**Hand-over after the visit: six-axis robot arm for unloading die casting machines**

The customer supplies unloading equipment to builders of die casting machines, who fit it into their cells. They need a robot arm, with stand and gripper, to draw the hot casting off the die and carry it to the trim press. They expect 400 a year.

**Work**
- Payload 20 kg including the gripper; reach 1,757 mm from the base axis to the wrist centre.
- Load moment at the wrist: 45 N m about axes 4 and 5, 20 N m about axis 6.
- Base swing at least 150° each way. Axes 1 to 3 at 180°/s, axes 4 to 6 at 360°/s.
- Return to a taught point within 0.1 mm.
- Castings are held by the round biscuit, 70 mm across. A casting must stay held if the air supply fails.
- The gripper's air and wiring must not restrict the wrist's rotation.

**Fitting in**
- Arm's mounting face 600 mm above the floor; stand within 750 x 750 mm on the floor, on four M16 anchors at 560 mm square.
- Some builders bolt the arm to their own frame: four M16 screws at 400 mm square.
- Tool face to ISO 9409-1-50-4-M6.
- Arm without stand under 320 kg, for their hoist.
- The controller cabinet is theirs: 320 V link, 24 V and 5 V. Air is 6 bar.

**Surroundings**
- Release-agent spray, metal dust and flash, three shifts. Protection IP54.
- Grease in axes 1 to 4 must be changeable without taking a drive out.

**Our side:** we have machining, grinding, sheet-metal, welding, painting and assembly shops. Outside we use plastics moulders, forges, iron and light-metal foundries, extruders, gear works, platers, and suppliers of drives, pneumatics and cable.

The designer's answer:

**What the stretched arm asks**

The worst static case is the arm held out level with 20 kg. A wrist moment of 45 N m puts the load 45 / (20 x 9.81) = 0.229 m from the wrist centre. I estimate 38 kg for the upper arm, 35 kg for elbow and forearm, and 11 kg for the wrist.

- Axis 2: 9.81 x (38 x 0.35 + 35 x 0.95 + 11 x 1.5 + 20 x 1.75) = about 960 N m.
- Axis 3: 9.81 x (35 x 0.25 + 11 x 0.82 + 20 x 1.05) = about 380 N m.
- Gripper: with a 3 kg gripper, the casting weighs 17 kg. At 206°/s (3.6 rad/s) and 2 m radius it feels 3.6² x 2 = 26 m/s² sideways, 28 with gravity, or 470 N.

**1. A serial arm with its shoulder ahead of the base axis**

The shoulder stands 240 mm forward. The upper arm is 700 mm; the forearm runs 795 mm along a line 190 mm above the elbow, so 817 mm direct. Together that is 1,757 mm. With the shoulder on the base axis, the links would grow by 240 mm, and wrist and load alone would add 31 x 0.24 x 9.81 = 73 N m at axis 2.

A parallel linkage could keep the elbow drive low. That drive weighs 12.4 kg and costs axis 2 only 12.4 x 0.7 x 9.81 = 85 N m, so extra rods and bearings aren't worth it. Axis 2 carries the arm without a balancer.

**2. Two families of gearing**

Axes 1 to 3 take shock and large moments, so they get cycloidal reducers. The wrist needs small, light units with little play, so it gets strain wave gearing. Every motor has a brake and an absolute encoder.

| Axis | Motor | Ratio | Motor x ratio, N m | Reducer rating, N m | Axis rating, N m | Static need, N m |
|---|---|---|---|---|---|---|
| 1 | 3 kW, 11.5 N m | 120 | 1,380 | 1,100 | 900 | none |
| 2 | 3 kW, 11.5 N m | 121 | 1,390 | 1,225 | 1,150 | 960 |
| 3 | 1.5 kW, 4.8 N m | 121 | 580 | 412 | 410 | 380 |
| 4 | 400 W, 1.27 N m | 60 | 76 | 76 | 57 | 45 + wrist |
| 5 | 400 W, 1.27 N m | 80 | 102 | 63 | 60 | 45 + wrist |
| 6 | 200 W, 0.64 N m | 50 | 32 | 25 | 24 | 20 |

Axis 1 has only inertia to move, about 180 kg m² stretched; 900 N m gives 5 rad/s². Its roller bearings allow 4,400 N m of tilt at work. I estimate 4,240 when axis 2 peaks during a full-speed swing.

**3. Cables through the middle of axes 1 and 4**

A motor on either axis would block the way for the cables. So both motors stand beside hollow reducers and drive through spur gears: 36 to 72 teeth at axis 1, 50 to 60 at axis 4. Steel tubes with 50 and 25 mm bores keep the cables out of the grease.

The harness lies in a loop in the base. Its free length of 1,040 mm twists by 170 / 1.04 = 163° a metre. The leads through axis 4 have 686 mm for 200°, or 292° a metre, so they are torsion cable.

**4. A wrist that stays narrow**

An axis 5 motor on its own axis would add a 118 mm body to the side of the fork. I lay it across the fork 150 mm further back, with a timing belt. The belt cover then adds 47 mm. Axis 6 sits inside the tilting housing; its leads coil round a guide tube on the opposite side.

**5. Iron up to the elbow, aluminium beyond**

The base is grey iron; the swivel and upper arm are ductile iron, for stiffness. The upper arm's waist is about 157 x 79 mm with 8 mm walls. As a rectangular box it would see about 22 MPa even under axis 2's whole 3,000 N m peak.

Axis 3 has only 30 N m to spare, which is 3 kg at one metre. So the elbow, forearm and wrist castings are A356. The forearm's thin end, 97 mm across with 6 mm walls, would see 28 MPa even under axis 3's whole 1,030 N m peak.

**6. Holding a hot biscuit, with or without air**

Three jaws centre a round biscuit; two flat ones would locate it in one direction only. Air gives 3,600 N and a spring 1,400 N. At a friction of 0.4 that holds 2,000 N, and 2,000 x 0.035 = 70 N m. The swing asks 470 N, and 60 N m with the casting 128 mm off centre. Both come at once, and at one jaw they add up to 470 / 2,000 + 60 / 70 = 1.09 of the grip: a hot casting could fly off. A friction grip should hold twice its load, so before release this gripper must give way to one that closes with 2 x 1.09 x 5,000 = 10,900 N, tested in the fastest swing that axis 6 can hold; its extra weight comes off the casting. At full tilt the fork lets only 104 mm swing past, so with a wider gripper axis 5 must tilt less.

The spring alone holds 560 N but only 20 N m; that off-centre casting needs 21 N m at rest. So a check valve on the gripper traps the air, and a pressure switch tells the controller to stop.

A hose fixed to the gripper would wind up with axis 6. Air enters through a feed ring instead, which a pin and a stay hold still.

**7. A stand as wide as the bolt pattern**

The column is 456 mm square in 6 mm plate. Its inner walls lie 22 mm outside the lines of the M16 screws, so the top plate has little overhang to bend. A slim tube would leave the screws on a cantilevered plate. The foot is 640 mm square. The connector guard on the arm's base reaches 446 mm behind the base axis, 126 mm past the foot's edge, but it lies above the mounting face.

**How the pieces are made**

- **Main links, gear case and wrist covers:** sand castings. Cores give the hollow shapes, and 400 sets a year suit patterns better than metal moulds. Draft, machining allowance and core openings follow from this.
- **Hoods, covers, brackets:** laser-cut and, where needed, bent sheet.
- **Stand:** laser-cut plates and two bent shells, welded; the top is milled afterwards.
- **Flanges, tubes, adapter:** turned, with related fits cut in one chucking where possible.
- **Gears:** 16MnCr5, hobbed, case-hardened and ground.
- **Fingers:** 42CrMo4 plate with hardened teeth.
- **Bought:** motors, reducers, belt, pulleys, bearing, seals, gripper, valves, connectors and cables.

**Order of assembly**

1. Weld and machine the stand; press in its two locating pins.
2. Screw the axis 1 reducer and centre gear into the base, lower the swivel onto them and screw it on from below. Set base and swivel on the stand.
3. Press in the cable tube; fit the axis 1 motor with its pinion.
4. Fit the axis 2 drive, upper arm, and elbow with its axis 3 drive.
5. Add the axis 4 gear case and output flange, then its motor from behind. The 78 mm pinion passes the 88 mm bore.
6. Add forearm, fork, tilting housing, and the axis 5 and 6 drives. Tension the belt, draw in and connect the leads of axes 5 and 6, then close the side covers.
7. Thread the rest of the harness, crimp its plugs, then fit covers, connector plate and battery.
8. Fit adapter, gripper, check valve and fingers.

For service, axes 1 to 4 have grease inlets and outlets. The motor hood comes off for axis 1's vent plug, and the axis 3 motor cover for that axis's inlet; the drives stay in.

**Check against the brief**

| Target | Verdict |
|---|---|
| 400 a year | processes suit it; not costed |
| 20 kg | not shown yet: with the payload's centre within 229 mm of the wrist centre, axis 3 uses 380 of 410 N m at rest, too close for estimated masses; elbow, forearm and wrist must be weighed, and lightened if they come out heavier |
| Reach 1,757 mm | met: 1,757 mm |
| Wrist moments 45 / 20 N m | met at rest: axes rated 57, 60 and 24 N m; the wrist itself nearly balances about axis 5, and axis 6's reducer adds only 0.88 x 0.08 x 9.81 = 0.7 N m to the 45; at 206°/s and full reach the off-centre casting would ask 60 N m of axis 6, which peaks at 56, so with such castings the controller holds axis 1 to 180°/s: 3.14² x 2 = 20 m/s², 22 with gravity, or 17 x 22 x 0.128 = 48 N m |
| Base swing 150° | met: 170° each way |
| 180 and 360°/s | to be tested; set for 206°/s or more and 412°/s or more, but the motors then run above rated speed, and their torque there has to be worked out from the maker's curves |
| 0.1 mm | to be tested; play in the axis 1 spur gears alone can give about 0.065 mm at full reach, and that of the reducers must still be added |
| Biscuit 70 mm | size met: jaws move 2.5 mm either way from there; grip missed: even at 180°/s off-centre castings take 374 / 2,000 + 48 / 70 = 0.87 of it, where half is allowed |
| Held without air | missed for off-centre castings: the check valve keeps at most the 5,000 N that already falls short; the stronger gripper needs such a valve too, tested with the air cut off in mid-swing |
| Free wrist rotation | to be tested; the two hose lengths have an estimated 20 mm spare each |
| Height, floor area, anchors | met: 600 mm, 640 mm square, 560 mm square |
| Frame screws, tool face | met: M16 at 400 mm square; ISO 9409-1-50-4-M6 |
| Under 320 kg | met: 273 kg |
| Cabinet and air supply | voltages and air pressure match; whether the cabinet gives 60 A peak at 320 V, 5 A at 24 V and 1.2 A at 5 V must be asked of the customer |
| IP54 | to be tested; the valve box has an open vent, so the valve and the pressure switch in it are IP65 themselves |
| Three shifts | to be tested: life of the reducers and of the moving cables, and how hot the biscuits make the gripper's seals and switch |
| Grease change | met for axes 1 to 4 |

The fingertips stand 239 mm from the wrist centre. With the 3 kg gripper centred at about 160 mm, a 17 kg casting reaches 45 N m when its own centre is 242 mm out: 9.81 x (17 x 0.242 + 3 x 0.16) = 45. Castings that stand further forward must be lighter. For the stronger gripper this limit must be worked out again, with its own weight and length.

Lifting the stretched arm at 180°/s takes 960 x 3.14 = 3.0 kW before losses, so that move must be short.

The end-stop buffers on axes 1 to 3 absorb a slow overrun, not a full-speed crash. Before release the arm needs stops there that catch it at full speed; on axis 1 the stretched arm alone brings 0.5 x 180 x 3.6² = 1,170 J. That need is missed: the travel of such stops, and the force that they put on lugs, screws and castings, have still to be worked out. Buffers and screws are replaced after a crash. The model still has the weaker gripper and the slow-overrun buffers; the stronger gripper and the full-speed stops are not in it yet. Axis 1's bearings have only 4% in hand in the worst combined move, which an estimate can't carry: the tilt must be worked out again with the real weights and the stronger gripper, and axis 2's peak torque cut during the swing if the tilt passes 4,400 N m. Biscuits outside 65 to 75 mm need other fingers.

design.py (build123d, millimetres) builds the pieces and their assembly, and ends with product, the parts list, where each made piece names the folder of its shop programs. Its other words: bodies: what moves as one, the first standing still; joins: how the copies of a body hold; joints: a tree, each at 0 in the pose drawn; stops: copies that meet at the end of a range; couples: gears, screws, belts and cables; cables: drawn only; order: each copy with the way it comes from, and how far; show: about six seconds of the product at work; stands: false if it is held, hung or bolted down; mounted: what a wall, door or bench holds; yearly: how many are made in a year; spec: the ratings, loads, sizes and flows of such a product; drives: what moves each axis; tools: tool points with their payload. Part 1 of 6:

FILE: design.py
"""Six-axis die casting robot, 20 kg and 1757 mm, on its pedestal, with a three-jaw gripper.

Each link is drawn in its own frame: x forward, y to the robot's left, z up, with all joints at zero.
"""

import math
from bisect import bisect
from functools import cache
from itertools import accumulate
from typing import NamedTuple

from build123d import *


# ---- Axes
SHOULDER_X, SHOULDER_Z = 240, 420  # J2 from J1 and from the mounting face
ARM_L = 700  # J2 to J3
FOREARM_Z, FOREARM_L = 190, 795  # J4 line above J3; J3 to the wrist centre along it
FLANGE_X = 105  # wrist centre to the tool face
POSE = {"J1": -51, "J2": 41, "J3": 1, "J4": 90, "J5": 90, "J6": 180}
RANGES = {"J1": (-170, 170), "J2": (-100, 155), "J3": (-160, 86), "J4": (-200, 200), "J5": (-135, 135), "J6": (-360, 360)}

# ---- Shop sizes
STOCK, DRAFT, BLEND = 3, 1.5, 5  # castings: on machined faces, degrees, inside corners
PLAY, UNIT_PLAY = 0.04, 0.02  # clearance in an H7 seat, off the shaft: of the pilots made here, and of the motors' and reducers', which are h7
TIGHT = 0.08  # a press fit's interference
LEAD = 0.5  # lead-in chamfers
BACKLASH = 0.08  # off each gear's teeth
MARK_W, MARK_DEPTH = 5, 2.5  # zero marks: a milled notch on each side of each joint, which a setting blade lines up
CORD, CORD_ROOM, CORD_SQUEEZED = 2, 2.6, 1.6  # O-rings: cord, width of its groove, and what it is pressed to
SHEET, BEND_R = 1.5, 1.5  # covers
PITCH = {3: 0.5, 4: 0.7, 5: 0.8, 6: 1, 8: 1.25, 10: 1.5, 12: 1.75, 16: 2, 20: 2.5}
CLEAR = {3: 3.4, 4: 4.5, 5: 5.5, 6: 6.6, 8: 9, 10: 11, 12: 13.5, 16: 18}
CAP_HEAD = {3: (5.5, 2.5), 4: (7, 3), 5: (8.5, 4), 6: (10, 5), 8: (13, 6), 10: (16, 8), 12: (18, 10), 16: (24, 14), 20: (30, 17)}  # ISO 4762: head, key
BUTTON_HEAD = {4: (7.6, 2.2, 2.5), 5: (9.5, 2.75, 3)}  # ISO 7380: head, height, key
NUT = {4: (7, 3.2), 5: (8, 4.7), 6: (10, 5.2)}  # ISO 4032: flats, height


# ---- Round plugs. Each kind has a thread of its own, so that none fits a socket of another voltage
class Connector(NamedTuple):
    rating: str
    thread: float
    d: float
    long: float  # outside its socket
    lead: float  # its cable's diameter


LEAD_D = 6.5  # the leads of the small motors and of the encoders
TRUNK_POWER = Connector("4 poles 30 A and 20 poles 10 A, 500 V", 36, 40, 55, 12)
TRUNK_SIGNAL = Connector("32 poles 3 A, 60 V", 27, 30, 50, 9)
ELBOW_POWER = Connector("4 poles 26 A and 2 poles 3 A, 630 V", 17, 22, 50, 9)
WRIST_POWER = Connector("4 poles 14 A and 2 poles 3 A, 630 V", 15, 19, 42, LEAD_D)
FEEDBACK = Connector("8 poles 2 A, 30 V, screened", 12, 15, 40, LEAD_D)
BONDING = Connector("1 pole 40 A", 10, 13, 25, 4)
SENSOR = Connector("3 poles 3 A, 60 V", 8, 11, 30, 5)
PLUG_NOSE, PLUG_KEY, PLUG_SEAL = 8, 2, 4  # its thread's length; its key; how far the cable's sheath goes in


# ---- Bought drives
class Motor(NamedTuple):
    name: str
    frame: float
    corner: float  # diameter over the flange's corners
    flange: float
    pilot: float
    pilot_h: float
    pcd: float
    screw: int
    shaft: float
    shaft_l: float
    key: float
    key_l: float
    end_screw: int
    stator_l: float
    brake_l: float
    encoder_l: float
    sockets: tuple  # power and encoder, behind the flange's face
    socket_d: float
    socket_h: float
    grams: tuple  # stator, rotor, brake, encoder
    angled: tuple = ()  # the plugs of angled sockets, which lie along the motor

    @property
    def shoulder(self):
        return self.pilot_h + 1

    @property
    def collar(self):
        return self.shaft + 4


class Reducer(NamedTuple):
    name: str
    od: float
    flange: float
    pcd: float
    angles: tuple
    screw: int
    spigot: float
    depth: float
    nose: float
    nose_z: float
    out_d: float
    out_z: float
    out_pcd: float
    out_angles: tuple
    out_screw: int
    pin: tuple  # the dowel that clocks the output: diameter, length, angle
    cord: float  # bore of the O-ring in the output's face, inside the screws
    input_d: float
    grams: tuple  # case, output, input


def spaced(count, start=0):
    return tuple(start + 360 * k / count for k in range(count))


J1_MOTOR_ANGLE = -110  # about J1, from the front
MOTOR_130 = Motor("AC servo motor 130, 3 kW, 11.5 N m, 24 V brake, absolute encoder", 130, 168, 12, 110, 5, 145, 8, 22, 55, 6, 32, 6, 165, 55, 40, (190, 240), 30, 14, (8200, 2900, 1900, 400))
MOTOR_100 = Motor("AC servo motor 100, 1.5 kW, 4.8 N m, 24 V brake, absolute encoder, angled sockets", 100, 134, 10, 95, 3, 115, 8, 19, 45, 6, 25, 6, 131, 42, 21, (162, 183.5), 18, 16, (3600, 1300, 900, 250),
                  (ELBOW_POWER, FEEDBACK))
ANGLED_SOCKET, ANGLED_PITCH = (22, 24, 14), 34  # its barrel's diameter and length, and its mouth ahead of the post; from one to the other
MOTOR_60 = Motor("AC servo motor 60, 400 W, 1.27 N m, 24 V brake, absolute encoder", 60, 78, 7, 50, 3, 70, 5, 14, 30, 5, 20, 5, 72, 28, 18, (41, 59), 13, 1, (900, 320, 330, 70))
MOTOR_60S = MOTOR_60._replace(name="AC servo motor 60, 200 W, 0.64 N m, 24 V brake, absolute encoder, flying leads", stator_l=68, brake_l=18, encoder_l=14, sockets=(37, 55), grams=(650, 220, 260, 70))
# J1's roller bearings take a tilting moment of 4400 N m at work and 8800 at an emergency stop. Stretched out and loaded, the arm gives 1330 at rest,
# 3800 at J2's peak, and 4240 if J1 swings at full speed as well.
J1 = Reducer("cycloidal reducer, hollow, sealed, size 120, 60 to 1, 1100 N m, on two roller bearings for a tilt of 4400 N m", od=248, flange=20, pcd=230, angles=spaced(12, 15), screw=10,
             spigot=212, depth=35, nose=212, nose_z=36, out_d=200, out_z=52, out_pcd=180, out_angles=tuple(J1_MOTOR_ANGLE + a + b for a in spaced(3, 60) for b in (-22, 0, 22)),
             out_screw=12, pin=(10, 24, J1_MOTOR_ANGLE + 120), cord=158, input_d=90, grams=(3900, 16300, 1500))
J2 = Reducer("cycloidal reducer, size 125, 121 to 1, 1225 N m, on two angular contact bearings", od=221, flange=18, pcd=202, angles=spaced(12, 15), screw=10,
             spigot=184, depth=25, nose=184, nose_z=40, out_d=160, out_z=50, out_pcd=122, out_angles=spaced(12, 15), out_screw=12, pin=(6, 20, 0), cord=95, input_d=35, grams=(4900, 8600, 380))
J3 = Reducer("cycloidal reducer, size 42, 121 to 1, 412 N m, on two angular contact bearings", od=159, flange=14, pcd=145, angles=spaced(12, 15), screw=6,
             spigot=133, depth=22, nose=133, nose_z=30, out_d=112, out_z=40, out_pcd=84, out_angles=spaced(12, 15), out_screw=8, pin=(6, 16, 0), cord=66, input_d=30, grams=(2300, 3750, 250))
J4 = Reducer("hollow shaft strain wave gearbox, size 32, 50 to 1, 76 N m, on a crossed roller bearing", od=147, flange=11, pcd=132, angles=spaced(12, 15), screw=5,
             spigot=115, depth=32.5, nose=115, nose_z=17, out_d=97, out_z=25, out_pcd=72, out_angles=spaced(12, 15), out_screw=5, pin=(4, 12, 0), cord=58, input_d=54, grams=(1770, 2040, 550))
J5 = Reducer("strain wave reducer, hat unit 25 with input shaft, 80 to 1, 63 N m, on a crossed roller bearing", od=104, flange=8, pcd=94, angles=spaced(8, 22.5), screw=4,
             spigot=82, depth=10, nose=82, nose_z=20, out_d=64, out_z=27, out_pcd=48, out_angles=spaced(8, 22.5), out_screw=5, pin=(4, 10, 0), cord=0, input_d=20, grams=(660, 570, 90))
J6 = Reducer("strain wave reducer, hat unit 20, 50 to 1, 25 N m, on a crossed roller bearing", od=90, flange=10, pcd=80, angles=tuple(a + b for a in spaced(4) for b in (-18, 18)), screw=4,
             spigot=68, depth=18, nose=70, nose_z=12, out_d=56, out_z=16, out_pcd=44, out_angles=spaced(8, 22.5), out_screw=4, pin=(4, 10, 180), cord=0, input_d=26, grams=(420, 370, 90))
DIAMOND_LAND = 0.25  # a diamond pin clocks what a pilot or a round dowel centres: its lands, in diameters
RUN_GAP, UNIT_BACK = 0.5, 4  # between a unit's fixed and turning parts; its back wall
# Grease goes in on one side of each cycloidal reducer and comes out on the other. Its way through the gearing is drawn as three plain holes
GREASE_WAY, GALLERY = 6, 2  # those holes; the depth of the grooves that gather from them
J1_DRAIN_Z, J1_DRAIN_CORD = -22, (209, -29)  # under J1's seat: its case's drain; the O-ring below that, by bore and height
J1_CORD_LEAD = (0.7, 20)  # leads that ring into the base's bore, to ISO 3601-2: height a side, degrees
BONDED_SEAL = (6.7, 11, 1)  # M6; shuts the screw's hole in the inputs of J2 and J3
PLUG_RING = (10.2, 13.9, 1)  # DIN 7603 A 10 x 14; seals each grease plug on its seat
J1_SEAT_Z, J1_INPUT_Z, J1_BORE = 190, 64, 64
J2_SEAT_Y, J2_MOTOR_Y = 95, 40
J3_SEAT_Y, J3_MOTOR_Y = 95, 45
J4_SEAT_X, J4_INPUT_Z, J4_BORE = 215, -39.5, 36
J5_SEAT_Y, J5_SHAFT_L = 70, 32
J6_SEAT_X = 77
INPUT_WEB = 5  # the inputs of J2, J3 and J6: the wall under the axial screw
SEALS = {35: 52, 30: 47, 26: 37, 23: 35, 18: 30}  # lip seals: shaft and housing
SEAL_W, SEAL_TIGHT = 7, 0.2
CARRIER_L, CARRIER_COLLAR = 20, (100, 2)  # holds J3's lip seal, so that the motor's pilot is bored through, in line with the reducer's


# ---- Spur stages of J1 and J4
class Stage(NamedTuple):
    unit: Reducer
    motor: Motor
    module: float
    pinion: int
    wheel: int
    width: float
    hub: float
    bore: float
    pcd: float
    screw: int
    pinion_l: float
    pinion_hub: float
    washer: tuple  # at the pinion's end: diameter, thickness, and how deep it is sunk

    @property
    def centres(self):
        return self.module * (self.pinion + self.wheel) / 2


J1_STAGE = Stage(J1, MOTOR_130, module=2, pinion=36, wheel=72, width=20, hub=104, bore=J1_BORE, pcd=77, screw=5, pinion_l=58, pinion_hub=40, washer=(30, 3, 8))
J4_STAGE = Stage(J4, MOTOR_60, module=1.5, pinion=50, wheel=60, width=12, hub=66, bore=J4_BORE, pcd=45, screw=4, pinion_l=29, pinion_hub=28, washer=(22, 3, 0))
GEAR_HUB_L, GEAR_PILOT, PRESSURE_ANGLE = 6, 3, 20


# ---- Cable tubes, which keep the harness out of the grease
class Tube(NamedTuple):
    d: float
    bore: float
    length: float
    seat: float  # pressed in
    collar: float
    groove: float = 0  # an O-ring's, below the collar


J1_TUBE, J4_TUBE = Tube(60, 50, 165, 62, 66, 142), Tube(30, 25, 128, 31, 34)
COLLAR_H, TUBE_SEAT_L, TUBE_PLAY = 4, 20, 0.05
TUBE_CONE = (6, 1.4)  # leads the seal on: length, and height a side
# The J1 tube's grommet, and its ways (x, y, diameter): the sleeve; power and encoder of J1; of J2
GROMMET_D, GROMMET_T, GROMMET_L, GROMMET_TIGHT = 62, 3, 14, 0.4
J1_WAYS = ((0, 10, 26), (-12, -9.5, 13), (-4.5, -18.5, 7), (12, -9.5, 13), (4.5, -18.5, 7))
MOUTH_BUSH = (47, 58, 6, 20)  # rounds the tube's lower mouth: bore, its lip's diameter and height, and its length in the tube
# The harness's slack lies in a loop round the base's hollow. Radius and height of the four cables, which rest on the sleeve; the angles that they run through
BASE_LOOP, BASE_LOOP_ANGLES = ((145, 38), (146, 51), (159, 39), (156, 52)), range(-30, 91, 40)


# ---- End stops of J1 to J3: about a degree past each range a cast lug meets a buffer, which is changed with its screw after a crash
class Stop(NamedTuple):
    screw: int
    d: float
    high: float


BIG_STOP, SMALL_STOP = Stop(20, 50, 24), Stop(16, 40, 22)
STOP_L, STOP_FLOOR, STOP_BOSS, STOP_BOSS_H = 35, 3, 42, 30

# ---- Pedestal
PEDESTAL_H = 600
COLUMN, COLUMN_T, COLUMN_R, COLUMN_LIP = 456, 6, 8, 40
TOP_PLATE, TOP_PLATE_T, TOP_PLATE_HOLE = 480, 19, 260
SKIM, TOP_LAND = 1, 300  # milled off the top once it is welded; the square under the base's hollow that is left
FLOOR_PLATE, FLOOR_PLATE_T, FLOOR_PLATE_HOLE, ANCHOR_SQUARE = 640, 20, 380, 560
PLATE_R = 20

# ---- Base
FOOT, FOOT_T, FOOT_R, BOLT_SQUARE, BOLT_SEAT_Z = 470, 22, 35, 400, 17.5
BASE_PINS, BASE_PIN, PIN_LAND, PIN_SHANK = [(150, 185), (-150, -185)], (12, 45), 3.5, 8  # the second is a diamond pin
BASE_H, NECK_D, BASE_WALL = 232, 274, 14
SKIRT = [(10, 229, 3.6), (24, 223, 3.5), (55, 196, 2.9), (90, 166, 2.3), (130, 136, 2)]  # height, half width, fullness
SKIRT_ROOM = [(-STOCK - 1, 197, 3.2), (20, 194, 3.1), (50, 176, 2.8), (85, 147, 2.3), (120, 122, 2), (158, 101, 2)]
BOX_FRONT, BOX_BACK, BOX_W = -130, -262, 266
BOX_WINDOW, BOX_PASSAGE, PASSAGE_R = (160, 190), (140, 140), 58  # the passage is arched under the gutters between neck and box
PANEL_Z, PANEL_H, PANEL_W, PANEL_T, PANEL_SCREWS = 116, 200, 250, 6, (152, 220)  # connector plate
SOCKET_Y, SOCKET_Z, SOCKET_BODY, SOCKET_CUT, SOCKET_SCREWS = (-12, 66), 112, (140, 43, 29), (110, 35), (130, 32)  # size 24B
SOCKET_LEVERS = (160, 57)  # over both, open
AIR_AT, EARTH_AT = (-82, 48), (-56, 48)  # on the connector plate: across, and height
BASE_BOND_AT, PANEL_BOND_AT = (-70, 223), (30, 203)  # the ends of the earth strap from base to plate
BOARD_AT, BOARD, BOARD_CORNER, BOARD_SCREWS, BOARD_LIFT = (-62, 153), (76, 44, 1.6), 2, (66, 34), 8
CELL_PLUG, ENCODER_PLUG = (26, 0), (-15, -6)  # on the board
GUARD_L, GUARD_W, GUARD_LOW, GUARD_TOP = 178, 266, 28, 238
HATCH_X, HATCH_Z, HATCH, HATCH_Y, HATCH_SCREWS = -215, 124, (64, 52, 2), 130, 54
BATTERY, BATTERY_FLANGE, CELL = (32, 32, 68), (42, 2), (26.2, 50)  # ER26500
BATTERY_CAP, CELL_TOP, CELL_SPRING = (28, 6), 6.5, 8  # the spring is 22 long when free, and lifts the cell out
J1_STOP_R, J1_STOP_SUNK, J1_LUG = 236, 6, (50, 28)  # sunk, so that the lower J2 buffer swings over it

# ---- Swivel base. Rows: height, back, front, right, left, fullness, parting
SWIVEL_Z, DECK_Z = 237, 320
SWIVEL_ROWS = [(SWIVEL_Z - STOCK, -152, 152, -160, 152, 2, 0), (262, -176, 166, -196, 156, 2.4, 0), (288, -188, 164, -208, 150, 3.2, 0),
               (306, -184, 152, -206, 138, 3.8, 0), (DECK_Z - 2, -166, 130, -196, 118, 3.8, 0)]
SWIVEL_ROOM = [(SWIVEL_Z - STOCK - 1, -134, 134, -140, 137, 2, 0), (262, -158, 150, -174, 142, 2.4, 0), (285, -172, 148, -190, 136, 3.2, 0), (302, -164, 134, -186, 120, 3.6, 0)]
HUB_BOSS_D, HUB_Z, MOTOR_BOSS_D, CHAMBER_D, CHAMBER_TOP, PINION_FLOOR = 216, 229, 168, 146, 296, 252
GEAR_ROOM_D, GEAR_ROOM_TOP = 152, 284
TOWER_R, TOWER_LEFT, TOWER_BACK, TOWER_TOP, TOWER_WALL = 132, 105, 47, 532, 17
TOWER_POCKET = [(90, 466, 24), (90, 366, 24)]
BARREL_D, BARREL_Y = 250, 134
J2_STOP_R, J2_LUG_ANGLE, J2_LUG_D, J2_STOP_GAP = 156, 33, 40, 18
CHEEK_LEFT, CHEEK_RIGHT, CHEEK_T = 107, -199, 13
LEFT_CHEEK = [(-140, 300, 12), (60, 300, 12), (60, 393, 12), (-98, 393, 12)]
RIGHT_CHEEK = [(-90, 300, 12), (26, 300, 12), (26, 393, 12), (-90, 393, 12)]
HOOD_BACK, HOOD_FRONT, HOOD_LOW, HOOD_BACK_LOW, HOOD_TOP, HOOD_LEFT, HOOD_RIGHT = -125, 48, 380, 360, 596, 111, -203
HOOD_EDGE, HOOD_APRON, HOOD_SLOPE = [(69, 546), (36, 500)], 52, 66  # the sides' front edge; the sloping front
HOOD_SCREW_X, HOOD_SCREW_Z = (-80, 15), 392
HOOD_SLOT_Y, HOOD_SLOT_W, HOOD_SLOT_Z = 80, 50, 486
EYE_LEFT, EYE_RIGHT, EYE_THREAD = (74, 505), (-30, 350), 24  # M16 threads for the transport eyebolts
J1_VENT, J1_INLET, J2_PLUG_R, J3_PLUG_R = (-30, 52), (-189, 266), 78, 58  # grease plugs

# ---- Upper arm. Rows: along, back, front, inner side, outer side, fullness, parting
ARM_PARTING, ARM_WALL = 180, 8
ARM_ROWS = [(-125, -125, 125, 143, 238, 6, ARM_PARTING), (10, -125, 125, 143, 238, 6, ARM_PARTING), (110, -108, 127, 143, 238, 6, ARM_PARTING),
            (230, -73, 130, 145, 235, 6, ARM_PARTING), (370, -42, 124, 145, 228, 6, ARM_PARTING), (490, -38, 119, 143, 222, 6, ARM_PARTING),
            (600, -60, 107, 137, 218, 6, ARM_PARTING), (690, -90, 90, 133, 217, 6, ARM_PARTING), (790, -90, 90, 133, 217, 6, ARM_PARTING)]
ARM_RIB = (0, 78, 528, 225)  # from, to, along, crest


class Hub(NamedTuple):
    unit: Reducer
    z: float
    face: float  # inner, machined
    boss: float
    floor: float  # under the screws' heads
    ledge: float  # under the cap
    rim: float
    mouth: float  # the recess at the rim
    throat: float  # and at the ledge
    well: float
    window: tuple  # where the harness passes into the arm: across, along, diameter
    cap_pcd: float
    outlet: tuple  # the grease outlet, which is reached through the cap's notch


SHOULDER = Hub(J2, 0, 140, 196, 165, 180, 238, 214, 184, 148, (-24, 76, 76), 164, (-25, 26))
ELBOW = Hub(J3, ARM_L, 130, 140, 152, 163, 217, 156, 136, 104, (12, -48, 54), 118, (19, -12))
PILOT_H, CAP_T = 5, 2
J3_STOP_R, J3_LUG_ANGLE, J3_LUG_D, J3_STOP_GAP = 114, 195, 32, 19.5
LUG_WALL = 20  # under each lug

# ---- Elbow
ELBOW_BACK, ELBOW_FRONT, ELBOW_LOW, ELBOW_TOP, ELBOW_HALF = -112, 140, 68, 392, 88
ELBOW_PARTING, ELBOW_WALL, ELBOW_END_WALL = 50, 6, 14
ELBOW_BARREL_D, ELBOW_BARREL_Y = 184, 126
PANEL_FOOT = [(-92, 160), (132, 180), (132, 382), (-52, 382), (-86, 226)]  # the raised panel on the left side
PANEL_CROWN, PANEL_Y = [(-80, 222), (129, 196), (129, 379), (-48, 379), (-78, 232)], 101
WEDGE_FOOT, WEDGE_CROWN, WEDGE_Y = [(-42, 377), (128, 200), (128, 377)], [(-22, 374), (125, 221), (125, 374)], 113  # the gusset on it
BACK_WINDOW, FRONT_WINDOW = (280, 124), (32, 59)  # the front one by its radii round tube and motor
BACK_COVER_T, BACK_SCREW_Y, BACK_SCREW_Z, POST_Z = 4, 73, (86, 196), (290, 360)
SLEEVE_AT, SLEEVE_D, J3_LEAD_AT = (92, 132), J1_WAYS[0][2], (0, 93)
J3_WAYS = ((-4.5, 0, ELBOW_POWER.lead), (5.5, 0, LEAD_D))  # in their seal: power, encoder
VALVE_WAYS = ((0, 4, 8), (0, -5, 5), (-5.5, -1.5, 4), (5.5, -1.5, 4))  # air, valve, jaw switch, pressure switch
J3_COVER_HALF, J3_COVER_LOW, J3_COVER_TOP, J3_COVER_END, J3_COVER_MOUTH = 72, -82, 105, -155, J3_MOTOR_Y - SHEET - BEND_R
J3_COVER_SCREW_X, J3_COVER_SCREW_Z, J3_COVER_TAB = (-45, 45), 122, (-85, 30)
VALVE_BOX_LOW, VALVE_BOX_TOP, VALVE_BOX_W, POST_L = 220, 468, 186, 85
VALVE_BOX_VENT, VALVE_BOX_VENT_AT = (44, 12), (-168, -78)  # in its floor; the valve breathes out here
HOSE_AT, HOSE_D, AIR_OUT = (-168, 392), 24, [(-176, 250), (-140, 244)]  # on the box's left side
HOSE_RISE, HOSE_CLAMP, HOSE_CLAMP_SCREWS, HOSE_CLAMP_GRIP = 42, (30, 50, 36), 33, 30  # DIN 3015, group 3
SWITCH_LEAD_AT = (-134, 318)
VALVE_Z, VALVE, VALVE_SCREWS, VALVE_LEAD_Z = 330, (90, 36, 26), 26, 250
PRESSURE_SWITCH = (20, 45, 17)  # diameter, length, flats
JUNCTION_AT, JUNCTION, JUNCTION_SCREWS = (-42, 208), (100, 160, 24), 110  # on the right wall, just inside the back window
JUNCTION_ROWS = [  # height on the block, pitch, and the sockets from back to front
    (-56, 50, {"signal": TRUNK_SIGNAL, "power": TRUNK_POWER}),
    (-14, 34, {"earth": BONDING, "J3 encoder": FEEDBACK, "J3 power": ELBOW_POWER}),
    (17, 34, {"J4 power": WRIST_POWER, "J5 power": WRIST_POWER, "J6 power": WRIST_POWER}),
    (45, 34, {"J4 encoder": FEEDBACK, "J5 encoder": FEEDBACK, "J6 encoder": FEEDBACK}),
    (69, 34, {"valve": SENSOR, "switch": SENSOR, "pressure": SENSOR})]
COVER_BOND_AT = (30, 120)  # the back cover's earth screw
CASE_PLATE_T, CASE_FLANGE_T, CASE_LOW, CASE_TOP, CASE_HALF = 12, 14, 106, 338, 84  # J4 gear case
CASE_D, CASE_LOBE_D, CASE_LOBE_X, CASE_ROOM_X = 158, 110, 210, 193
CASE_SCREWS, CASE_PINS = [(s * 70, z) for z in (122, 262, 322) for s in (1, -1)], [(70, 292), (-70, 292)]
CUP_D, CUP_FLANGE_D, CUP_FLANGE_T, CUP_PCD = 88, 112, 7, 102  # on this the J4 motor comes out backward with its pinion
J4_INLET_Z, J4_OUTLET_X = 300, 176

# ---- Forearm and wrist
ROOT_D, ROOT_PCD, ROOT_PILOT, ROOT_X = 150, 136, 100, 256
FOREARM_PROFILE = [(61, 268), (59, 300), (57, 390), (51, 500), (48.5, 536)]  # radius, along
FOREARM_WALL, FOREARM_FLANGE_T = 6, 10
FOREARM_BOSS = (472, 16, 18, 57)  # along, length between its centres, width, crown
WRIST_X, WRIST_D, WRIST_PCD, WRIST_PILOT, SPIGOT_H = 546, 140, 128, 84, 4
WRIST_SCREWS = (15, 50)  # degrees to each side of the fork's middle plane
FORK_NECK_D, FORK_COLLAR = 122, (18, 30)  # the collar's length, and where it has run into the neck
HOSE_ARM_R, HOSE_ARM_T, HOSE_ARM_ENDS, HOSE_EYE = 140, 4, (6.5, 27), (36, HOSE_D, 41)  # the eye: thread, bore, flats
HOSE_TAIL_D = 16  # the heat sleeve in which the lines go on from the eye to the gripper
FORK_HALF, FORK_GAP, FORK_HUB_R, FORK_BACK_R, FORK_BACK_X, FORK_WEB_X, FORK_WALL = 62, 49, 69, 62, 627, 692, 7
BELT_CENTRES, BELT_PITCH, BELT_W, PULLEY_TEETH = 150, 5, 9, 30
PULLEY_Y, PULLEY_HUB, PULLEY_FACE, PULLEY_RIM = 74, 7, 11, 1.5
PULLEY_D, PULLEY_RIM_D, PULLEY_HUB_D, PULLEY_GROOVE = 46.6, 51, 33, (2.16, 3.25, 3.05, 1.48)  # HTD 5M: depth, mouth, floor, radius
BELT_BACK, BELT_LAND, BELT_TOOTH = 1.17, 0.57, [(0.58, 1.94), (1.07, 1.61), (1.44, 0.97), (1.8, 0)]
J5_MOTOR_X = FOREARM_L - BELT_CENTRES
SLIDE_T, SLIDE_HALF, SLIDE_ENDS, STUD_X, STUD_Z = 5, 31, (-54, 61), (-44, 53), 17  # J5 motor plate, about the motor
SLIDE_SLACK, SLIDE_TAUT = 4, 2  # its travel: in to fit the belt, out to tension it
ADJUSTER, ADJUSTER_GAP, ADJUSTER_SCREWS, ADJUSTER_BOLT_H = (12, 32, 12), 8, 20, 4.5
COVER_RIM, COVER_WALL, COVER_FLANGE, BELT_COVER_H, CABLE_COVER_H = 11, 4, 3, 47, 27
TILT_D, TILT_BACK, TILT_FRONT, TILT_HALF, TILT_HUB_D, TILT_ROOM, TILT_ROOM_R = 90, -66, 46, 46, 78, 64, 11
LEAD_GROOVE = (14, 6.5)  # in this the J6 motor's leads slide in with it
GUIDE_Y, GUIDE_D, GUIDE_BORE, GUIDE_L, GUIDE_FLANGE, GUIDE_SLOT = 34.5, 40, 36, 49, (61, 3.5), (30, 22)  # takes those leads through the trunnion
GUIDE_NOTCH = (16, 5)  # carries the groove on through its flange
WRIST_PLUG_X, WRIST_PLUG, WRIST_PLUG_SCREWS, WRIST_PLUG_EAR, WRIST_CLIP_AT = 650, (24, 44, 18), 80, 4, (728, -2)
BEARING, BEARING_TIGHT, BEARING_FLOAT = (50, 65, 7), 0.025, 0.5  # 61810-2RS in an N7 seat; it floats on the trunnion
TRUNNION_D, TRUNNION_T, TRUNNION_PILOT, TRUNNION_PCD, TRUNNION_BORE, TRUNNION_FLARE, TRUNNION_SUNK = 90, 8, 66, 78, 42, 6, 4
TOOL_D, TOOL_PCD, TOOL_RECESS, TOOL_RECESS_H = 63, 50, 31.5, 6  # ISO 9409-1-50-4-M6

# ---- Clips that hold the harness on each side of the J1 tube and at both ends of the upper arm
BRACKET_W, BRACKET_T, BRACKET_R, BRACKET_FOOT, BRACKET_H = 50, 6, 8, (-22, 10), 150
BRACKET_SCREWS, BRACKET_CLIP_H = (28, -10), 138
BASE_BRACKET_AT, DECK_BRACKET_AT, DECK_BRACKET_TURN, BRACKET_PAD = (-54, 87), (-102, 26), -22, 72
CLIP_W, CLIP_REACH, CLIP_WALL, CLIP_LEGS, BUNDLE_D = 15, 24, 2.5, 2, 26  # the bundle: the four cables of J1 and J2
CLIP_POST_H, CLIP_POST_ANGLE, CLIP_TURN = 15, -58, 155
ELBOW_CLIP_ANGLE, ELBOW_CLIP_TILT = 122, 45  # its bracket aims the sleeve out of the recess, clear of the rim
TILTER_T, TILTER_W, TILTER_EDGE, TILTER_FOOT, TILTER_LEG, TILTER_CLIP_AT = 5, 26, 7, 10, 30, (-11, 22)  # that bracket, about its screw; the clip on its leg

# ---- Gripper
ADAPTER_T, GRIPPER_D, GRIPPER_L, GRIPPER_PCD, GRIPPER_PILOT, GRIPPER_GRIP = 14, 96, 78, 66, 36, 47
# The gripper turns in its feed ring, which a pin and a stay keep still on the wrist, so that J6 winds up no hose
WAIST_D, WAIST_L, RING_START, RING_RACE_Z, RING_PIN_R, RING_PIN_D = 80, 40, 2, 8, 44.5, 6
STAY_T, STAY_R, STAY_W = 4, 49, 40
LOCK, LOCK_AT, LOCK_SCREWS = (48, 30, 18), (50, 21), 38  # the check valve on that ring: out from the axis, and along it
NOZZLE_D, NOZZLE_L, NOZZLE_LEAN, NOZZLE_DEPTH = 22, 24, 45, 10  # on the valve, on the belt's side; it leads the hose back toward the J5 axis
JAW_R, JAW, JAW_SUNK, JAW_STROKE, JAW_SCREWS = 27, (26, 14, 14), 10, 5, (-8, 2)  # half open
BISCUIT_D = 70  # the fingers take 65 to 75, and are changed with the plunger
FINGER_T, FINGER_L, FINGER_FOOT, FINGER_ROOT, FINGER_TIP, FINGER_STOCK = 15, 38, 10, 14, 8, 0.5
FINGER_TEETH, TOOTH_PITCH, TOOTH_H, TOOTH_LAND, JAW_SLEEVE = 5, 4, 1.5, 0.5, (8, 5)
TOOTH_GROOVE = (6, 2)  # across the teeth: its corners bite, and keep the biscuit from turning


# ======== Places: each has its z out of the face that it lies on

LOW, HIGH = (Align.CENTER, Align.CENTER, Align.MIN), (Align.CENTER, Align.CENTER, Align.MAX)
FLIP = Rot(180, 0, 0)


def top(x, y, z):
    return Location((x, y, z))


def under(x, y, z):
    return Location((x, y, z), (180, 0, 0))


def left(x, y, z):
    return Location((x, y, z), (-90, 0, 0))


def right(x, y, z):
    return Location((x, y, z), (90, 0, 0))


def front(x, y, z):
    return Location((x, y, z), (0, 90, 0))


def back(x, y, z):
    return Location((x, y, z), (0, -90, 0))


def polar(r, angle):
    return r * math.cos(math.radians(angle)), r * math.sin(math.radians(angle))


def swung(r, angle):
    """x and z of a point that has turned about y, from upright."""
    return polar(r, angle)[::-1]


def circle(place, pcd, angles, z=0):
    return [place * Pos(*polar(pcd / 2, a), z) for a in angles]


def corners(place, long, wide):
    return [place * Pos(u * long / 2, v * wide / 2) for u in (1, -1) for v in (1, -1)]


def on(frame, places):
    return [frame * place for place in places]


def lifted(places, z):
    return [p * Pos(0, 0, z) for p in places]


def flipped(places, z=0):
    return [p * Pos(0, 0, z) * FLIP for p in places]


# ======== Machined features


class Holes(NamedTuple):
    """Holes of one size: "drill", "tap" or "ream". A blind one ends in the drill's point, past its depth."""
    name: str
    places: list
    d: float
    depth: float
    kind: str = "drill"
    through: bool = True
    fine: float = 0

    @property
    def pitch(self):
        return self.fine or PITCH[self.d]

    @property
    def drill(self):
        return round(self.d - self.pitch + 0.01, 1) if self.kind == "tap" else round(self.d - 0.2, 1) if self.kind == "ream" else self.d

    @property
    def drilled(self):
        return self.depth + (2.5 * self.pitch if self.kind == "tap" else 1.5 if self.kind == "ream" else 0)


class Seat(NamedTuple):
    """Round seats with a flat floor. over: the metal above their face; cored: what is open as cast; fit: it centres something."""
    name: str
    places: list
    d: float
    depth: float = 0
    over: float = 0
    cored: float = 0
    lead: float = 0
    fit: bool = False


class Ring(NamedTuple):
    """A flat ring round a spigot or a neck. behind: it is the back of a flange."""
    name: str
    place: Location
    inner: float
    outer: float
    over: float
    behind: bool = False


class Pocket(NamedTuple):
    name: str
    place: Location
    long: float
    wide: float
    corner: float
    depth: float
    over: float = 0


class Flat(NamedTuple):
    """A face that is milled right across."""
    name: str
    place: Location
    long: float
    wide: float
    over: float = STOCK


class Frame(NamedTuple):
    """A square face that is milled round a square land."""
    name: str
    place: Location
    inner: float
    outer: float
    over: float


class Notch(NamedTuple):
    """A slot with a round end at its place, which runs out along x."""
    name: str
    place: Location
    long: float
    wide: float
    depth: float
    over: float = 0


def zero_mark(face, angle, inner, outer, depth=MARK_DEPTH):
    """A notch in a face round a joint's axis, between these radii."""
    return Notch("zero mark", face * Rot(0, 0, angle) * Pos(inner, 0), outer - inner + MARK_W, MARK_W, depth)


def tapped(name, places, m, depth, through=False, fine=0):
    return Holes(name, places, m, depth, "tap", through, fine)


def reamed(name, places, d, depth, through=False):
    return Holes(name, places, d, depth, "ream", through)


def tight(name, places, d, depth, through=False):
    """Reamed undersize: a dowel is pressed in."""
    return reamed(name, places, d - (0.02 if d < 8 else 0.03), depth, through)


def clearance(name, places, m, depth):
    return Holes(name, places, CLEAR[m], depth)


def cord_step(place, d):
    """The step at a bore's mouth in which an O-ring seals on the pilot."""
    return Seat("O-ring step", [place], d + 2 * CORD_SQUEEZED, CORD_ROOM, cored=d, lead=0.3)


def pilot(name, place, d, depth, cored=0, lead=LEAD):
    return Seat(name, [place], d, depth, cored=cored, lead=lead, fit=True)


def spigot_r(d, play=PLAY):
    return (d - play) / 2


def broken(points, size=LEAD):
    """A closed profile with its outside corners chamfered; it runs anticlockwise."""
    out = []
    for a, b, c in zip(points[-1:] + points, points, points[1:] + points[:1]):
        before, after = (Vector(a) - Vector(b)).normalized(), (Vector(c) - Vector(b)).normalized()
        sharp = b[0] and after.cross(before).Z > 0.9
        out += [(b[0] + way.X * size, b[1] + way.Y * size) for way in (before, after)] if sharp else [b]
    return out


def turned(points):
    """The solid of a profile (radius, z) about z."""
    with BuildPart() as solid:
        with BuildSketch(Plane.XZ):
            with BuildLine():
                Polyline(*points, close=True)
            make_face()
        revolve(axis=Axis.Z)
    return solid.part


def hole_profile(f):
    r = f.d / 2
    if isinstance(f, Seat):
        mouth = [(r + f.lead, f.over), (r + f.lead, 0), (r, -f.lead)][not f.over:] if f.lead else [(r, f.over)]
        return [(0, f.over), *mouth, (r, -f.depth), (0, -f.depth)]
    mouth = [(r + LEAD, 0), (r, -LEAD)] if f.kind == "ream" else [(r, 0)]
    if f.through:
        return [(0, 0), *mouth, (r, -f.depth), (0, -f.depth)]
    core = [(f.drill / 2, -f.depth), (f.drill / 2, -f.drilled)] if f.kind != "drill" else []
    return [(0, 0), *mouth, (r, -f.depth), *core, (0, -f.drilled - f.drill / 2 * math.tan(math.radians(20)))]


def cutters(f):
    if isinstance(f, (Holes, Seat)):
        cutter = turned(hole_profile(f))
        return [place * cutter for place in f.places]
    with BuildPart() as cutter:
        with BuildSketch(Plane(f.place).offset(f.over)):
            if isinstance(f, Pocket):
                RectangleRounded(f.long, f.wide, f.corner)
            elif isinstance(f, Flat):
                Rectangle(f.long, f.wide)
            elif isinstance(f, Notch):
                with Locations((f.long / 2, 0)):
                    SlotCenterToCenter(f.long, f.wide)
            elif isinstance(f, Frame):
                Rectangle(f.outer, f.outer)
                Rectangle(f.inner, f.inner, mode=Mode.SUBTRACT)
            else:
                Circle(f.outer / 2)
                Circle(f.inner / 2, mode=Mode.SUBTRACT)
        extrude(amount=-f.over - getattr(f, "depth", 0))
    return [cutter.part]


def machine(*features):
    """Cuts faces, seats, pockets and holes from the part that is being built."""
    for f in features:
        add(cutters(f), mode=Mode.SUBTRACT)


# ======== Cast shapes


def tangents(circles, inset=0):
    """The straight sides round circles (x, y, r) that are listed anticlockwise."""
    sides = []
    for (x, y, r), (u, v, s) in zip(circles, circles[1:] + circles[:1]):
        out = math.degrees(math.atan2(v - y, u - x) - math.acos((r - s) / math.hypot(u - x, v - y)))
        sides.append((Vector(x, y) + Vector(polar(r - inset, out)), Vector(u, v) + Vector(polar(s - inset, out))))
    return sides


def outline(circles, inset=0):
    sides = tangents(circles, inset)
    with BuildSketch() as shape:
        with BuildLine():
            for (a, b), (c, _) in zip(sides, sides[1:] + sides[:1]):
                Line(a, b)
                TangentArc(b, c, tangent=b - a)
        make_face()
    return shape.sketch.face()


def oblong(x0, x1, y0, y1, r):
    return [(x0 + r, y0 + r, r), (x1 - r, y0 + r, r), (x1 - r, y1 - r, r), (x0 + r, y1 - r, r)]


def blunt(points, r):
    return [(x, y, r) for x, y in points]


def tapered(place, *levels):
    """A ruled loft through levels (height, circles, inset)."""
    with BuildPart() as solid:
        loft([place * Pos(0, 0, h) * outline(circles, inset) for h, circles, inset in levels], ruled=True)
    return solid.part


def slab(place, circles, up, down=0, edge=0, inset=0, draft=DRAFT):
    """An outline drawn out to both sides of a parting with draft; edge rounds its far rims."""
    lean = math.tan(math.radians(draft))
    with BuildPart() as solid:
        if draft:
            add(tapered(place, *[(h, circles, inset + abs(h) * lean) for h in sorted({-down, 0, up})]))
        else:
            extrude(place * Pos(0, 0, -down) * outline(circles, inset), amount=up + down, dir=Plane(place).z_dir)
        if edge:
            ends = solid.faces().sort_by(Axis(place.position, Plane(place).z_dir))
            fillet([e for face, h in ((ends[0], down), (ends[-1], up)) if h for e in face.edges()], edge)
    return solid.part


def boss(place, d, h, edge=0, draft=DRAFT):
    """A round boss that is d across at its crown, h above the place."""
    with BuildPart() as solid:
        Cone(d / 2 + h * math.tan(math.radians(draft)), d / 2, h, align=LOW)
        if edge:
            fillet(solid.faces().sort_by(Axis.Z)[-1].edges(), edge)
    return place * solid.part


def inside_corners(part):
    """The sharp hollow edges, where one cast shape runs into another."""
    faces_at, found = {}, []
    for face in part.faces():
        for edge in face.edges():
            faces_at.setdefault(edge, []).append(face)
    for edge, faces in faces_at.items():
        a, b = (face.normal_at(edge @ 0.5) for face in (faces[0], faces[-1]))
        if a.dot(b) < 0.94 and part.is_inside(edge @ 0.5 + (a - b).normalized() * 0.2):
            found.append(edge)
    return found


def block(x0, x1, y0, y1, z0, z1):
    return Solid.make_box(x1 - x0, y1 - y0, z1 - z0, Plane((x0, y0, z0)))


def rod(place, d, h):
    return Solid.make_cylinder(d / 2, h, Plane(place))


UPRIGHT = Plane((0, 0, 0), x_dir=(0, 0, 1), z_dir=(0, 1, 0))  # lofts whose rows rise along z


def section(x, y0, y1, z0, z1, n, mid, slope, side):
    """The outline across X at x: y0 to y1 wide at height mid, z0 to z1 high. n: 2 an ellipse, 3 full, 6 nearly square; (above, below) if they differ. Both halves lean in from mid by slope, the draft."""
    y, half, edges = (y0 + y1) / 2, (y1 - y0) / 2, []
    for high, power in zip((z1 - mid, z0 - mid), n if isinstance(n, tuple) else (n, n)):
        if abs(high) < 1e-6:
            edges.append(Edge.make_line((x, y1, mid), (x, y0, mid)))
            continue
        lean = min(slope * abs(high), 0.6 * half)
        turns = [k * math.pi / 400 for k in range(401)]
        rise = [abs(math.sin(t)) ** (2 / power) if 0 < k < 400 else 0 for k, t in enumerate(turns)]
        fine = [Vector(x, y + (half - lean * r) * math.copysign(abs(math.cos(t)) ** (2 / power), math.cos(t)), mid + high * r) for t, r in zip(turns, rise)]
        run = [0, *accumulate((b - a).length for a, b in zip(fine, fine[1:]))]
        spots = [(bisect(run, s := run[-1] * k / 12) - 1, s) for k in range(1, 12)]
        points = [fine[0], *(fine[i] + (fine[i + 1] - fine[i]) * ((s - run[i]) / (run[i + 1] - run[i])) for i, s in spots), fine[-1]]
        ways = [Vector(0, -lean, way * high).normalized() * (run[-1] / 12) for way in (1, -1)]
        edges.append(Edge.make_spline(points, ways, parameters=list(range(13)), scale=False))
    return Wire([edges[side < 0], Edge.make_line((x, y0, mid), (x, y1, mid))] if side else edges)


def rounded(s, depth, how):
    """Rows that close the end s over depth: a "dome", a barrel about "y" or "z" (which narrows at its tip, for draft), or "flat" with an edge of that radius."""
    x, y0, y1, z0, z1, n, mid = s
    y, out = (y0 + y1) / 2, []
    for f in (0.12, 0.2, 0.3, 0.4, 0.5, 0.6, 0.7, 0.8, 0.87, 0.93, 0.97, 0.99, 1):
        fy, fz = {"dome": (f, f), "y": (1, f), "z": (f, 1 - (1 - f) ** 4 * 1.3), "flat": (1, 1)}[how]
        edge = abs(depth) * (1 - f) * (how == "flat")
        out.append((x + depth * (1 - math.sqrt(1 - f * f)), y + (y0 - y) * fy + edge, y + (y1 - y) * fy - edge, mid + (z0 - mid) * fz + edge, mid + (z1 - mid) * fz - edge, n, mid))
    return out


def even(rows):
    """Rows at even steps, on curves that pass through the given ones and never overshoot them: a loft through uneven sections bulges."""
    flat = [(*r[:5], *(r[5] if isinstance(r[5], tuple) else (r[5], r[5])), r[6]) for r in rows]
    steps = [math.hypot(b[0] - a[0], max(abs(v - u) for u, v in zip(a[1:5], b[1:5]))) for a, b in zip(flat, flat[1:])]
    rates = [[(v - u) / h for u, v in zip(a, b)] for a, b, h in zip(flat, flat[1:], steps)]
    slopes = [rates[0], *([2 * p * q / (p + q) if p * q > 0 else 0 for p, q in zip(a, b)] for a, b in zip(rates, rates[1:])), rates[-1]]
    out, count = [], min(max(round(sum(steps) / 15), 20), 40)
    for i in range(count):
        s, k = i * sum(steps) / (count - 1), 0
        while k < len(steps) - 1 and s > steps[k]:
            s, k = s - steps[k], k + 1
        t, h = s / steps[k], steps[k]
        r = [(1 + 2 * t) * (1 - t) ** 2 * a + t * (1 - t) ** 2 * h * p + t * t * (3 - 2 * t) * b + t * t * (t - 1) * h * q for a, b, p, q in zip(flat[k], flat[k + 1], slopes[k], slopes[k + 1])]
        out.append((*r[:5], (r[5], r[6]), r[7]))
    return out


def laid(rows, wall, start, end, past):
    rows = [(*r[:5], r[5] if len(r) > 5 else 2.5, r[6] if len(r) > 6 else (r[3] + r[4]) / 2) for r in rows]
    if wall:
        slope = lambda k, i: (rows[min(k + 1, len(rows) - 1)][i] - rows[max(k - 1, 0)][i]) / (rows[min(k + 1, len(rows) - 1)][0] - rows[max(k - 1, 0)][0])
        rows = [(r[0], *(r[i] + wall * math.hypot(1, slope(k, i)) * (1 if i % 2 else -1) for i in range(1, 5)), *r[5:]) for k, r in enumerate(rows)]
    for way, how in ((1, start), (-1, end)):
        first, rest = (rows[0], rows[1:]) if way > 0 else (rows[-1], rows[-2::-1])
        first = (first[0] + way * (wall if how else -past * bool(wall)), *first[1:])
        rows = ((rounded(first, way * max(how[0] - wall, 1), how[1]) if how else [first]) + rest)[::way]
    return even(rows)


def body(rows, wall=0.0, start=None, end=None, side=0, past=1.0, draft=1.5, at=Plane.XY):
    """A smooth solid along X through rows (x, y0, y1, z0, z1, n, mid); n and mid may be left off; mid = z0 (a flat bottom) is for solid bodies with square or dome ends only.
    start, end: (depth, "dome", "y", "z" or "flat") closes that end inside the first or last x, round or with an edge radius, and the next row lies further in than depth; None cuts it square and leaves it open.
    With wall: the room inside, which runs past an open end. side: 1 or -1 gives only what lies above or below mid; a room then reaches 1 past it, so that a half shell is the one less the other. at: where X, Y and Z lie."""
    rows = [(*r[:6], r[6] - side * bool(wall)) for r in laid(rows, wall, start, end, past)]
    near = [(rows[max(k - 1, 0)], rows[min(k + 1, len(rows) - 1)]) for k in range(len(rows))]
    steep = [min(math.hypot(1, max(abs(b[1] - a[1]), abs(b[2] - a[2])) / (b[0] - a[0])), 4) for a, b in near]
    return Solid.make_loft([at * section(*r, math.tan(math.radians(draft)) * s, side) for r, s in zip(rows, steep)])


# ======== Sheet metal


class Panel(NamedTuple):
    """A flat of a bent piece: its corners, and the flaps that hang on it."""
    points: list
    flaps: tuple = ()


class Flap(NamedTuple):
    """A bend along a to b, with its panel on the left: that panel's x runs from a to b, its y away from the bend."""
    a: tuple
    b: tuple
    panel: Panel
    angle: float = 90

    @property
    def edge(self):
        return Pos(*self.a) * Rot(0, 0, math.degrees(math.atan2(self.b[1] - self.a[1], self.b[0] - self.a[0])))

    def beyond(self, t, r):
        """Where its panel lies once it is bent."""
        middle = Pos(0, 0, t + r if self.angle > 0 else -r)
        return self.edge * middle * Rot(self.angle, 0, 0) * middle.inverse()


class Blank(NamedTuple):
    """A bent piece: its first panel, the place of that panel's underside, thickness and inside radius."""
    panel: Panel
    place: Location
    t: float = SHEET
    r: float = BEND_R


OUTSIDE_R = SHEET + BEND_R


def square(x0, x1, y0, y1):
    return [(x0, y0), (x1, y0), (x1, y1), (x0, y1)]


def polygon(points):
    return Face(Wire.make_polygon(points))


def wall(a, b, depth, ears=(BEND_R - 0.2,) * 2, flaps=()):
    """A plain side of a box, depth high outside; its ears close the box's corners."""
    return Flap(a, b, Panel(square(-ears[0], math.dist(a, b) + ears[1], 0, depth - OUTSIDE_R), flaps))


def tray(long, wide, *depths):
    """A box of these outside sizes; depths: its sides at +y, +x, -y and -x."""
    x, y = long / 2 - OUTSIDE_R, wide / 2 - OUTSIDE_R
    rim = [(-x, y), (x, y), (x, -y), (-x, -y)]
    return Panel(rim[::-1], tuple(wall(a, b, depth) for a, b, depth in zip(rim, rim[1:] + rim[:1], depths)))


def fold(panel, place, t, r):
    """Adds a panel, its bends and its flaps to the part that is being built."""
    extrude(place * polygon(panel.points), amount=t, dir=Plane(place).z_dir)
    for flap in panel.flaps:
        edge = place * flap.edge
        hinge = Axis((edge * Pos(0, 0, t + r if flap.angle > 0 else -r)).position, Plane(edge).x_dir * math.copysign(1, flap.angle))
        revolve(edge * Rot(90, 0, 0) * polygon(square(0, math.dist(flap.a, flap.b), 0, t)), hinge, abs(flap.angle))
        fold(flap.panel, place * flap.beyond(t, r), t, r)


def plate(place, long, wide, corner, t):
    """Adds a flat plate, from the place upward, to the part that is being built."""
    with BuildSketch(Plane(place)) as shape:
        RectangleRounded(long, wide, corner)
    extrude(shape.sketch, amount=t)


# ======== The drives' places, each in the link that holds it

J1_AT = top(0, 0, J1_SEAT_Z)
J1_MOTOR_XY = polar(J1_STAGE.centres, J1_MOTOR_ANGLE)
J1_MOTOR_AT = under(*J1_MOTOR_XY, DECK_Z) * Rot(0, 0, -90)
J2_AT, J2_OUT = left(SHOULDER_X, J2_SEAT_Y, SHOULDER_Z), left(0, J2_SEAT_Y, 0)
J2_MOTOR_AT = left(SHOULDER_X, J2_MOTOR_Y, SHOULDER_Z) * Rot(0, 0, 180)
J3_AT, J3_OUT = left(0, J3_SEAT_Y, 0), left(0, J3_SEAT_Y, ARM_L)
J3_MOTOR_AT = left(0, J3_MOTOR_Y, 0) * Rot(0, 0, 90)  # its plugs lie underneath, where the whole length of the cover is free

J4_AT, J4_OUT = front(J4_SEAT_X, 0, FOREARM_Z), front(J4_SEAT_X, 0, 0)
J4_MOTOR_Z = FOREARM_Z + J4_STAGE.centres
J4_MOTOR_AT = front(ELBOW_FRONT, 0, J4_MOTOR_Z) * Rot(0, 0, 180)
J5_AT, J5_OUT = right(FOREARM_L, J5_SEAT_Y, 0), right(0, J5_SEAT_Y, 0)
J5_MOTOR_AT = left(J5_MOTOR_X, FORK_HALF, 0) * Rot(0, 0, 180)
J6_AT = front(J6_SEAT_X, 0, 0)
J6_MOTOR_AT = front(TILT_FRONT, 0, 0) * Rot(0, 0, -90)


def case_holes(unit, at, z=0):
    return circle(at, unit.pcd, unit.angles, z)


def output_holes(unit, at, z=0):
    return circle(at, unit.out_pcd, unit.out_angles, unit.out_z + z)


def output_pin(unit, at, z=0):
    return circle(at, unit.out_pcd, unit.pin[2:], unit.out_z + z)


def motor_holes(motor, at, z=0):
    return circle(at, motor.pcd, spaced(4, 45), z)


def case_seat(unit, at, thread):
    return [pilot("bore for the reducer", at, unit.spigot, unit.depth + 2, unit.spigot - 2 * STOCK - 2, lead=0), cord_step(at, unit.spigot), tapped("threads for the reducer", case_holes(unit, at), unit.screw, thread)]


def output_dowel(unit, at):
    return tight("hole for the output's dowel", flipped(output_pin(unit, at)), unit.pin[0], unit.pin[1] / 2 + 0.5)


def output_seat(unit, at, cored=0):
    return [pilot("pilot for the output", at * Pos(0, 0, unit.out_z - PILOT_H) * FLIP, unit.out_d, PILOT_H, cored), output_dowel(unit, at)]


def output_bolts(unit, at, grip):
    return clearance("holes for the output's screws", flipped(output_holes(unit, at)), unit.out_screw, grip)


def motor_seat(motor, at, thread, cored=0, lead=LEAD):
    return [pilot("pilot for the motor", at * FLIP, motor.pilot, motor.shoulder, cored, lead), tapped("threads for the motor", flipped(motor_holes(motor, at)), motor.screw, thread)]


def seal_seat(place, shaft, through):
    return [pilot("seat for the lip seal", place, SEALS[shaft], SEAL_W + 0.5), Seat("way for the shaft", [place * Pos(0, 0, -SEAL_W - 0.5)], shaft + 5, through - SEAL_W - 0.5)]


def plug_holes(places, through):
    return tapped("threads for the grease plugs", places, 10, through, True, fine=1)


def stop_seats(stop, places, depth, through):
    return [Seat("pads for the stops", places, CAP_HEAD[stop.screw][0] + 6, over=STOCK), tapped("threads for the stops", places, stop.screw, depth, through)]


def pad(place, d, sunk=6):
    """A cast boss that is milled down to the place."""
    return boss(place * Pos(0, 0, -sunk), d, sunk + 2)


class Casting(NamedTuple):
    """A casting as poured: its outer shape, and the room that cores keep free."""
    outer: Part
    room: Part


def poured(casting):
    add(casting.outer)
    add(casting.room, mode=Mode.SUBTRACT)


# ======== Pedestal; drawn in the base's frame

COLUMN_LOW = FLOOR_PLATE_T - PEDESTAL_H
BOLTS = corners(Pos(), BOLT_SQUARE, BOLT_SQUARE)
PINS = [Pos(x, y) for x, y in BASE_PINS]
TOP_FACE = Frame("mounting face", Pos(), TOP_LAND, TOP_PLATE, SKIM)
TOP_PLATE_HOLES = [tapped("threads for the base", BOLTS, 16, TOP_PLATE_T, True), tight("hole for the round pin", PINS[:1], BASE_PIN[0], TOP_PLATE_T, True),
                   tight("hole for the diamond pin", PINS[1:], PIN_SHANK, TOP_PLATE_T, True)]
SHELL_FLAT, SHELL_H = COLUMN - 2 * (COLUMN_T + COLUMN_R), -COLUMN_LOW - TOP_PLATE_T
SHELL = Blank(Panel(square(0, SHELL_FLAT, 0, SHELL_H), (Flap((0, 0), (0, SHELL_H), Panel(square(0, SHELL_H, 0, COLUMN_LIP))),
                                                       Flap((SHELL_FLAT, SHELL_H), (SHELL_FLAT, 0), Panel(square(0, SHELL_H, 0, SHELL_FLAT - COLUMN_LIP))))),
              right(-SHELL_FLAT / 2, COLUMN / 2, COLUMN_LOW), COLUMN_T, COLUMN_R)


def make_pedestal_foot():
    with BuildPart() as foot:
        plate(top(0, 0, -PEDESTAL_H), FLOOR_PLATE, FLOOR_PLATE, PLATE_R, FLOOR_PLATE_T)
        machine(Holes("window", [top(0, 0, COLUMN_LOW)], FLOOR_PLATE_HOLE, FLOOR_PLATE_T), clearance("anchor holes", corners(top(0, 0, COLUMN_LOW), ANCHOR_SQUARE, ANCHOR_SQUARE), 16, FLOOR_PLATE_T))
    return foot.part


def make_pedestal_shell():
    with BuildPart() as shell:
        fold(*SHELL)
    return shell.part


def pedestal_top_blank():
    with BuildPart() as blank:
        plate(top(0, 0, -TOP_PLATE_T), TOP_PLATE, TOP_PLATE, PLATE_R, TOP_PLATE_T + SKIM)
        Cylinder(TOP_PLATE_HOLE / 2, 3 * TOP_PLATE_T, mode=Mode.SUBTRACT)
    return blank.part


def make_pedestal_top():
    with BuildPart() as table:
        add(pedestal_top_blank())
        machine(TOP_FACE, *TOP_PLATE_HOLES)
    return table.part


# ======== Harness bracket; its foot lies on z = 0

BRACKET = Blank(Panel(square(-BRACKET_W / 2, BRACKET_W / 2, *BRACKET_FOOT), (Flap((-BRACKET_W / 2, BRACKET_FOOT[1]), (BRACKET_W / 2, BRACKET_FOOT[1]),
                                                                                  Panel(square(0, BRACKET_W, 0, BRACKET_H - BRACKET_T - BRACKET_R))),)), Pos(), BRACKET_T, BRACKET_R)
BRACKET_HOLES = circle(Pos(0, BRACKET_SCREWS[1]), BRACKET_SCREWS[0], spaced(2))
CLIP_ON = left(0, BRACKET_FOOT[1] + BRACKET_R + BRACKET_T, BRACKET_CLIP_H)
CLIP_THREAD = tapped("thread for the clip", [CLIP_ON], 6, BRACKET_T, True)
BASE_BRACKET, DECK_BRACKET = front(BOX_BACK, *BASE_BRACKET_AT), top(*DECK_BRACKET_AT, DECK_Z) * Rot(0, 0, DECK_BRACKET_TURN)


def bracket_blank():
    with BuildPart() as blank:
        fold(*BRACKET)
        machine(clearance("screw holes", lifted(BRACKET_HOLES, BRACKET_T), 6, BRACKET_T))
    return blank.part


def make_harness_bracket():
    with BuildPart() as bracket:
        add(bracket_blank())
        machine(CLIP_THREAD)
    return bracket.part


# ======== Elbow clip bracket; its screw stands on the origin

TILTER_SIDES = (TILTER_EDGE - TILTER_W, TILTER_EDGE)
TILTER_FLAP = Flap(*[(x, TILTER_FOOT) for x in TILTER_SIDES], Panel(square(0, TILTER_W, 0, TILTER_LEG)), ELBOW_CLIP_TILT)
TILTER = Blank(Panel(square(*TILTER_SIDES, -TILTER_EDGE, TILTER_FOOT), (TILTER_FLAP,)), Pos(), TILTER_T, TILTER_T + 1)
TILTER_CLIP_ON = TILTER_FLAP.beyond(TILTER.t, TILTER.r) * top(TILTER_CLIP_AT[0] - TILTER_SIDES[0], TILTER_CLIP_AT[1], TILTER_T)
TILTER_HOLES = [clearance("screw hole", [top(0, 0, TILTER_T)], 6, TILTER_T), tapped("thread for the clip", [TILTER_CLIP_ON], 6, TILTER_T, True)]


def clip_bracket_blank():
    with BuildPart() as blank:
        fold(*TILTER)
        fillet(blank.edges().filter_by(Axis.Z).group_by(Axis.Y)[0], TILTER_EDGE)
    return blank.part


def make_elbow_clip_bracket():
    with BuildPart() as bracket:
        add(clip_bracket_blank())
        machine(*TILTER_HOLES)
    return bracket.part


# ======== Base

PANEL_AT = back(BOX_BACK, 0, PANEL_Z)
PANEL_HOLES = corners(PANEL_AT, *PANEL_SCREWS)
HATCH_AT = left(HATCH_X, HATCH_Y, HATCH_Z)
HATCH_HOLES = circle(HATCH_AT, HATCH_SCREWS, spaced(2))
J1_STOP = [top(-J1_STOP_R, 0, BASE_H - J1_STOP_SUNK)]
J1_OUTLET = [right(0, -NECK_D / 2, J1_SEAT_Z + J1_DRAIN_Z)]
BASE_BOND = back(BOX_BACK, *BASE_BOND_AT) * Rot(0, 0, -90)
FOOT_CUTS = [Flat("mounting face", under((BOX_BACK + FOOT / 2) / 2, 0, 0), FOOT / 2 - BOX_BACK + 10, FOOT + 4),
             clearance("holes for the M16 screws", flipped(BOLTS), 16, FOOT_T + STOCK), reamed("holes for the pins", flipped(PINS), BASE_PIN[0] + 0.03, 26.5)]
BOLT_SEATS = Seat("seats for the M16 screws", lifted(BOLTS, BOLT_SEAT_Z), 32, over=FOOT_T + 1 - BOLT_SEAT_Z)
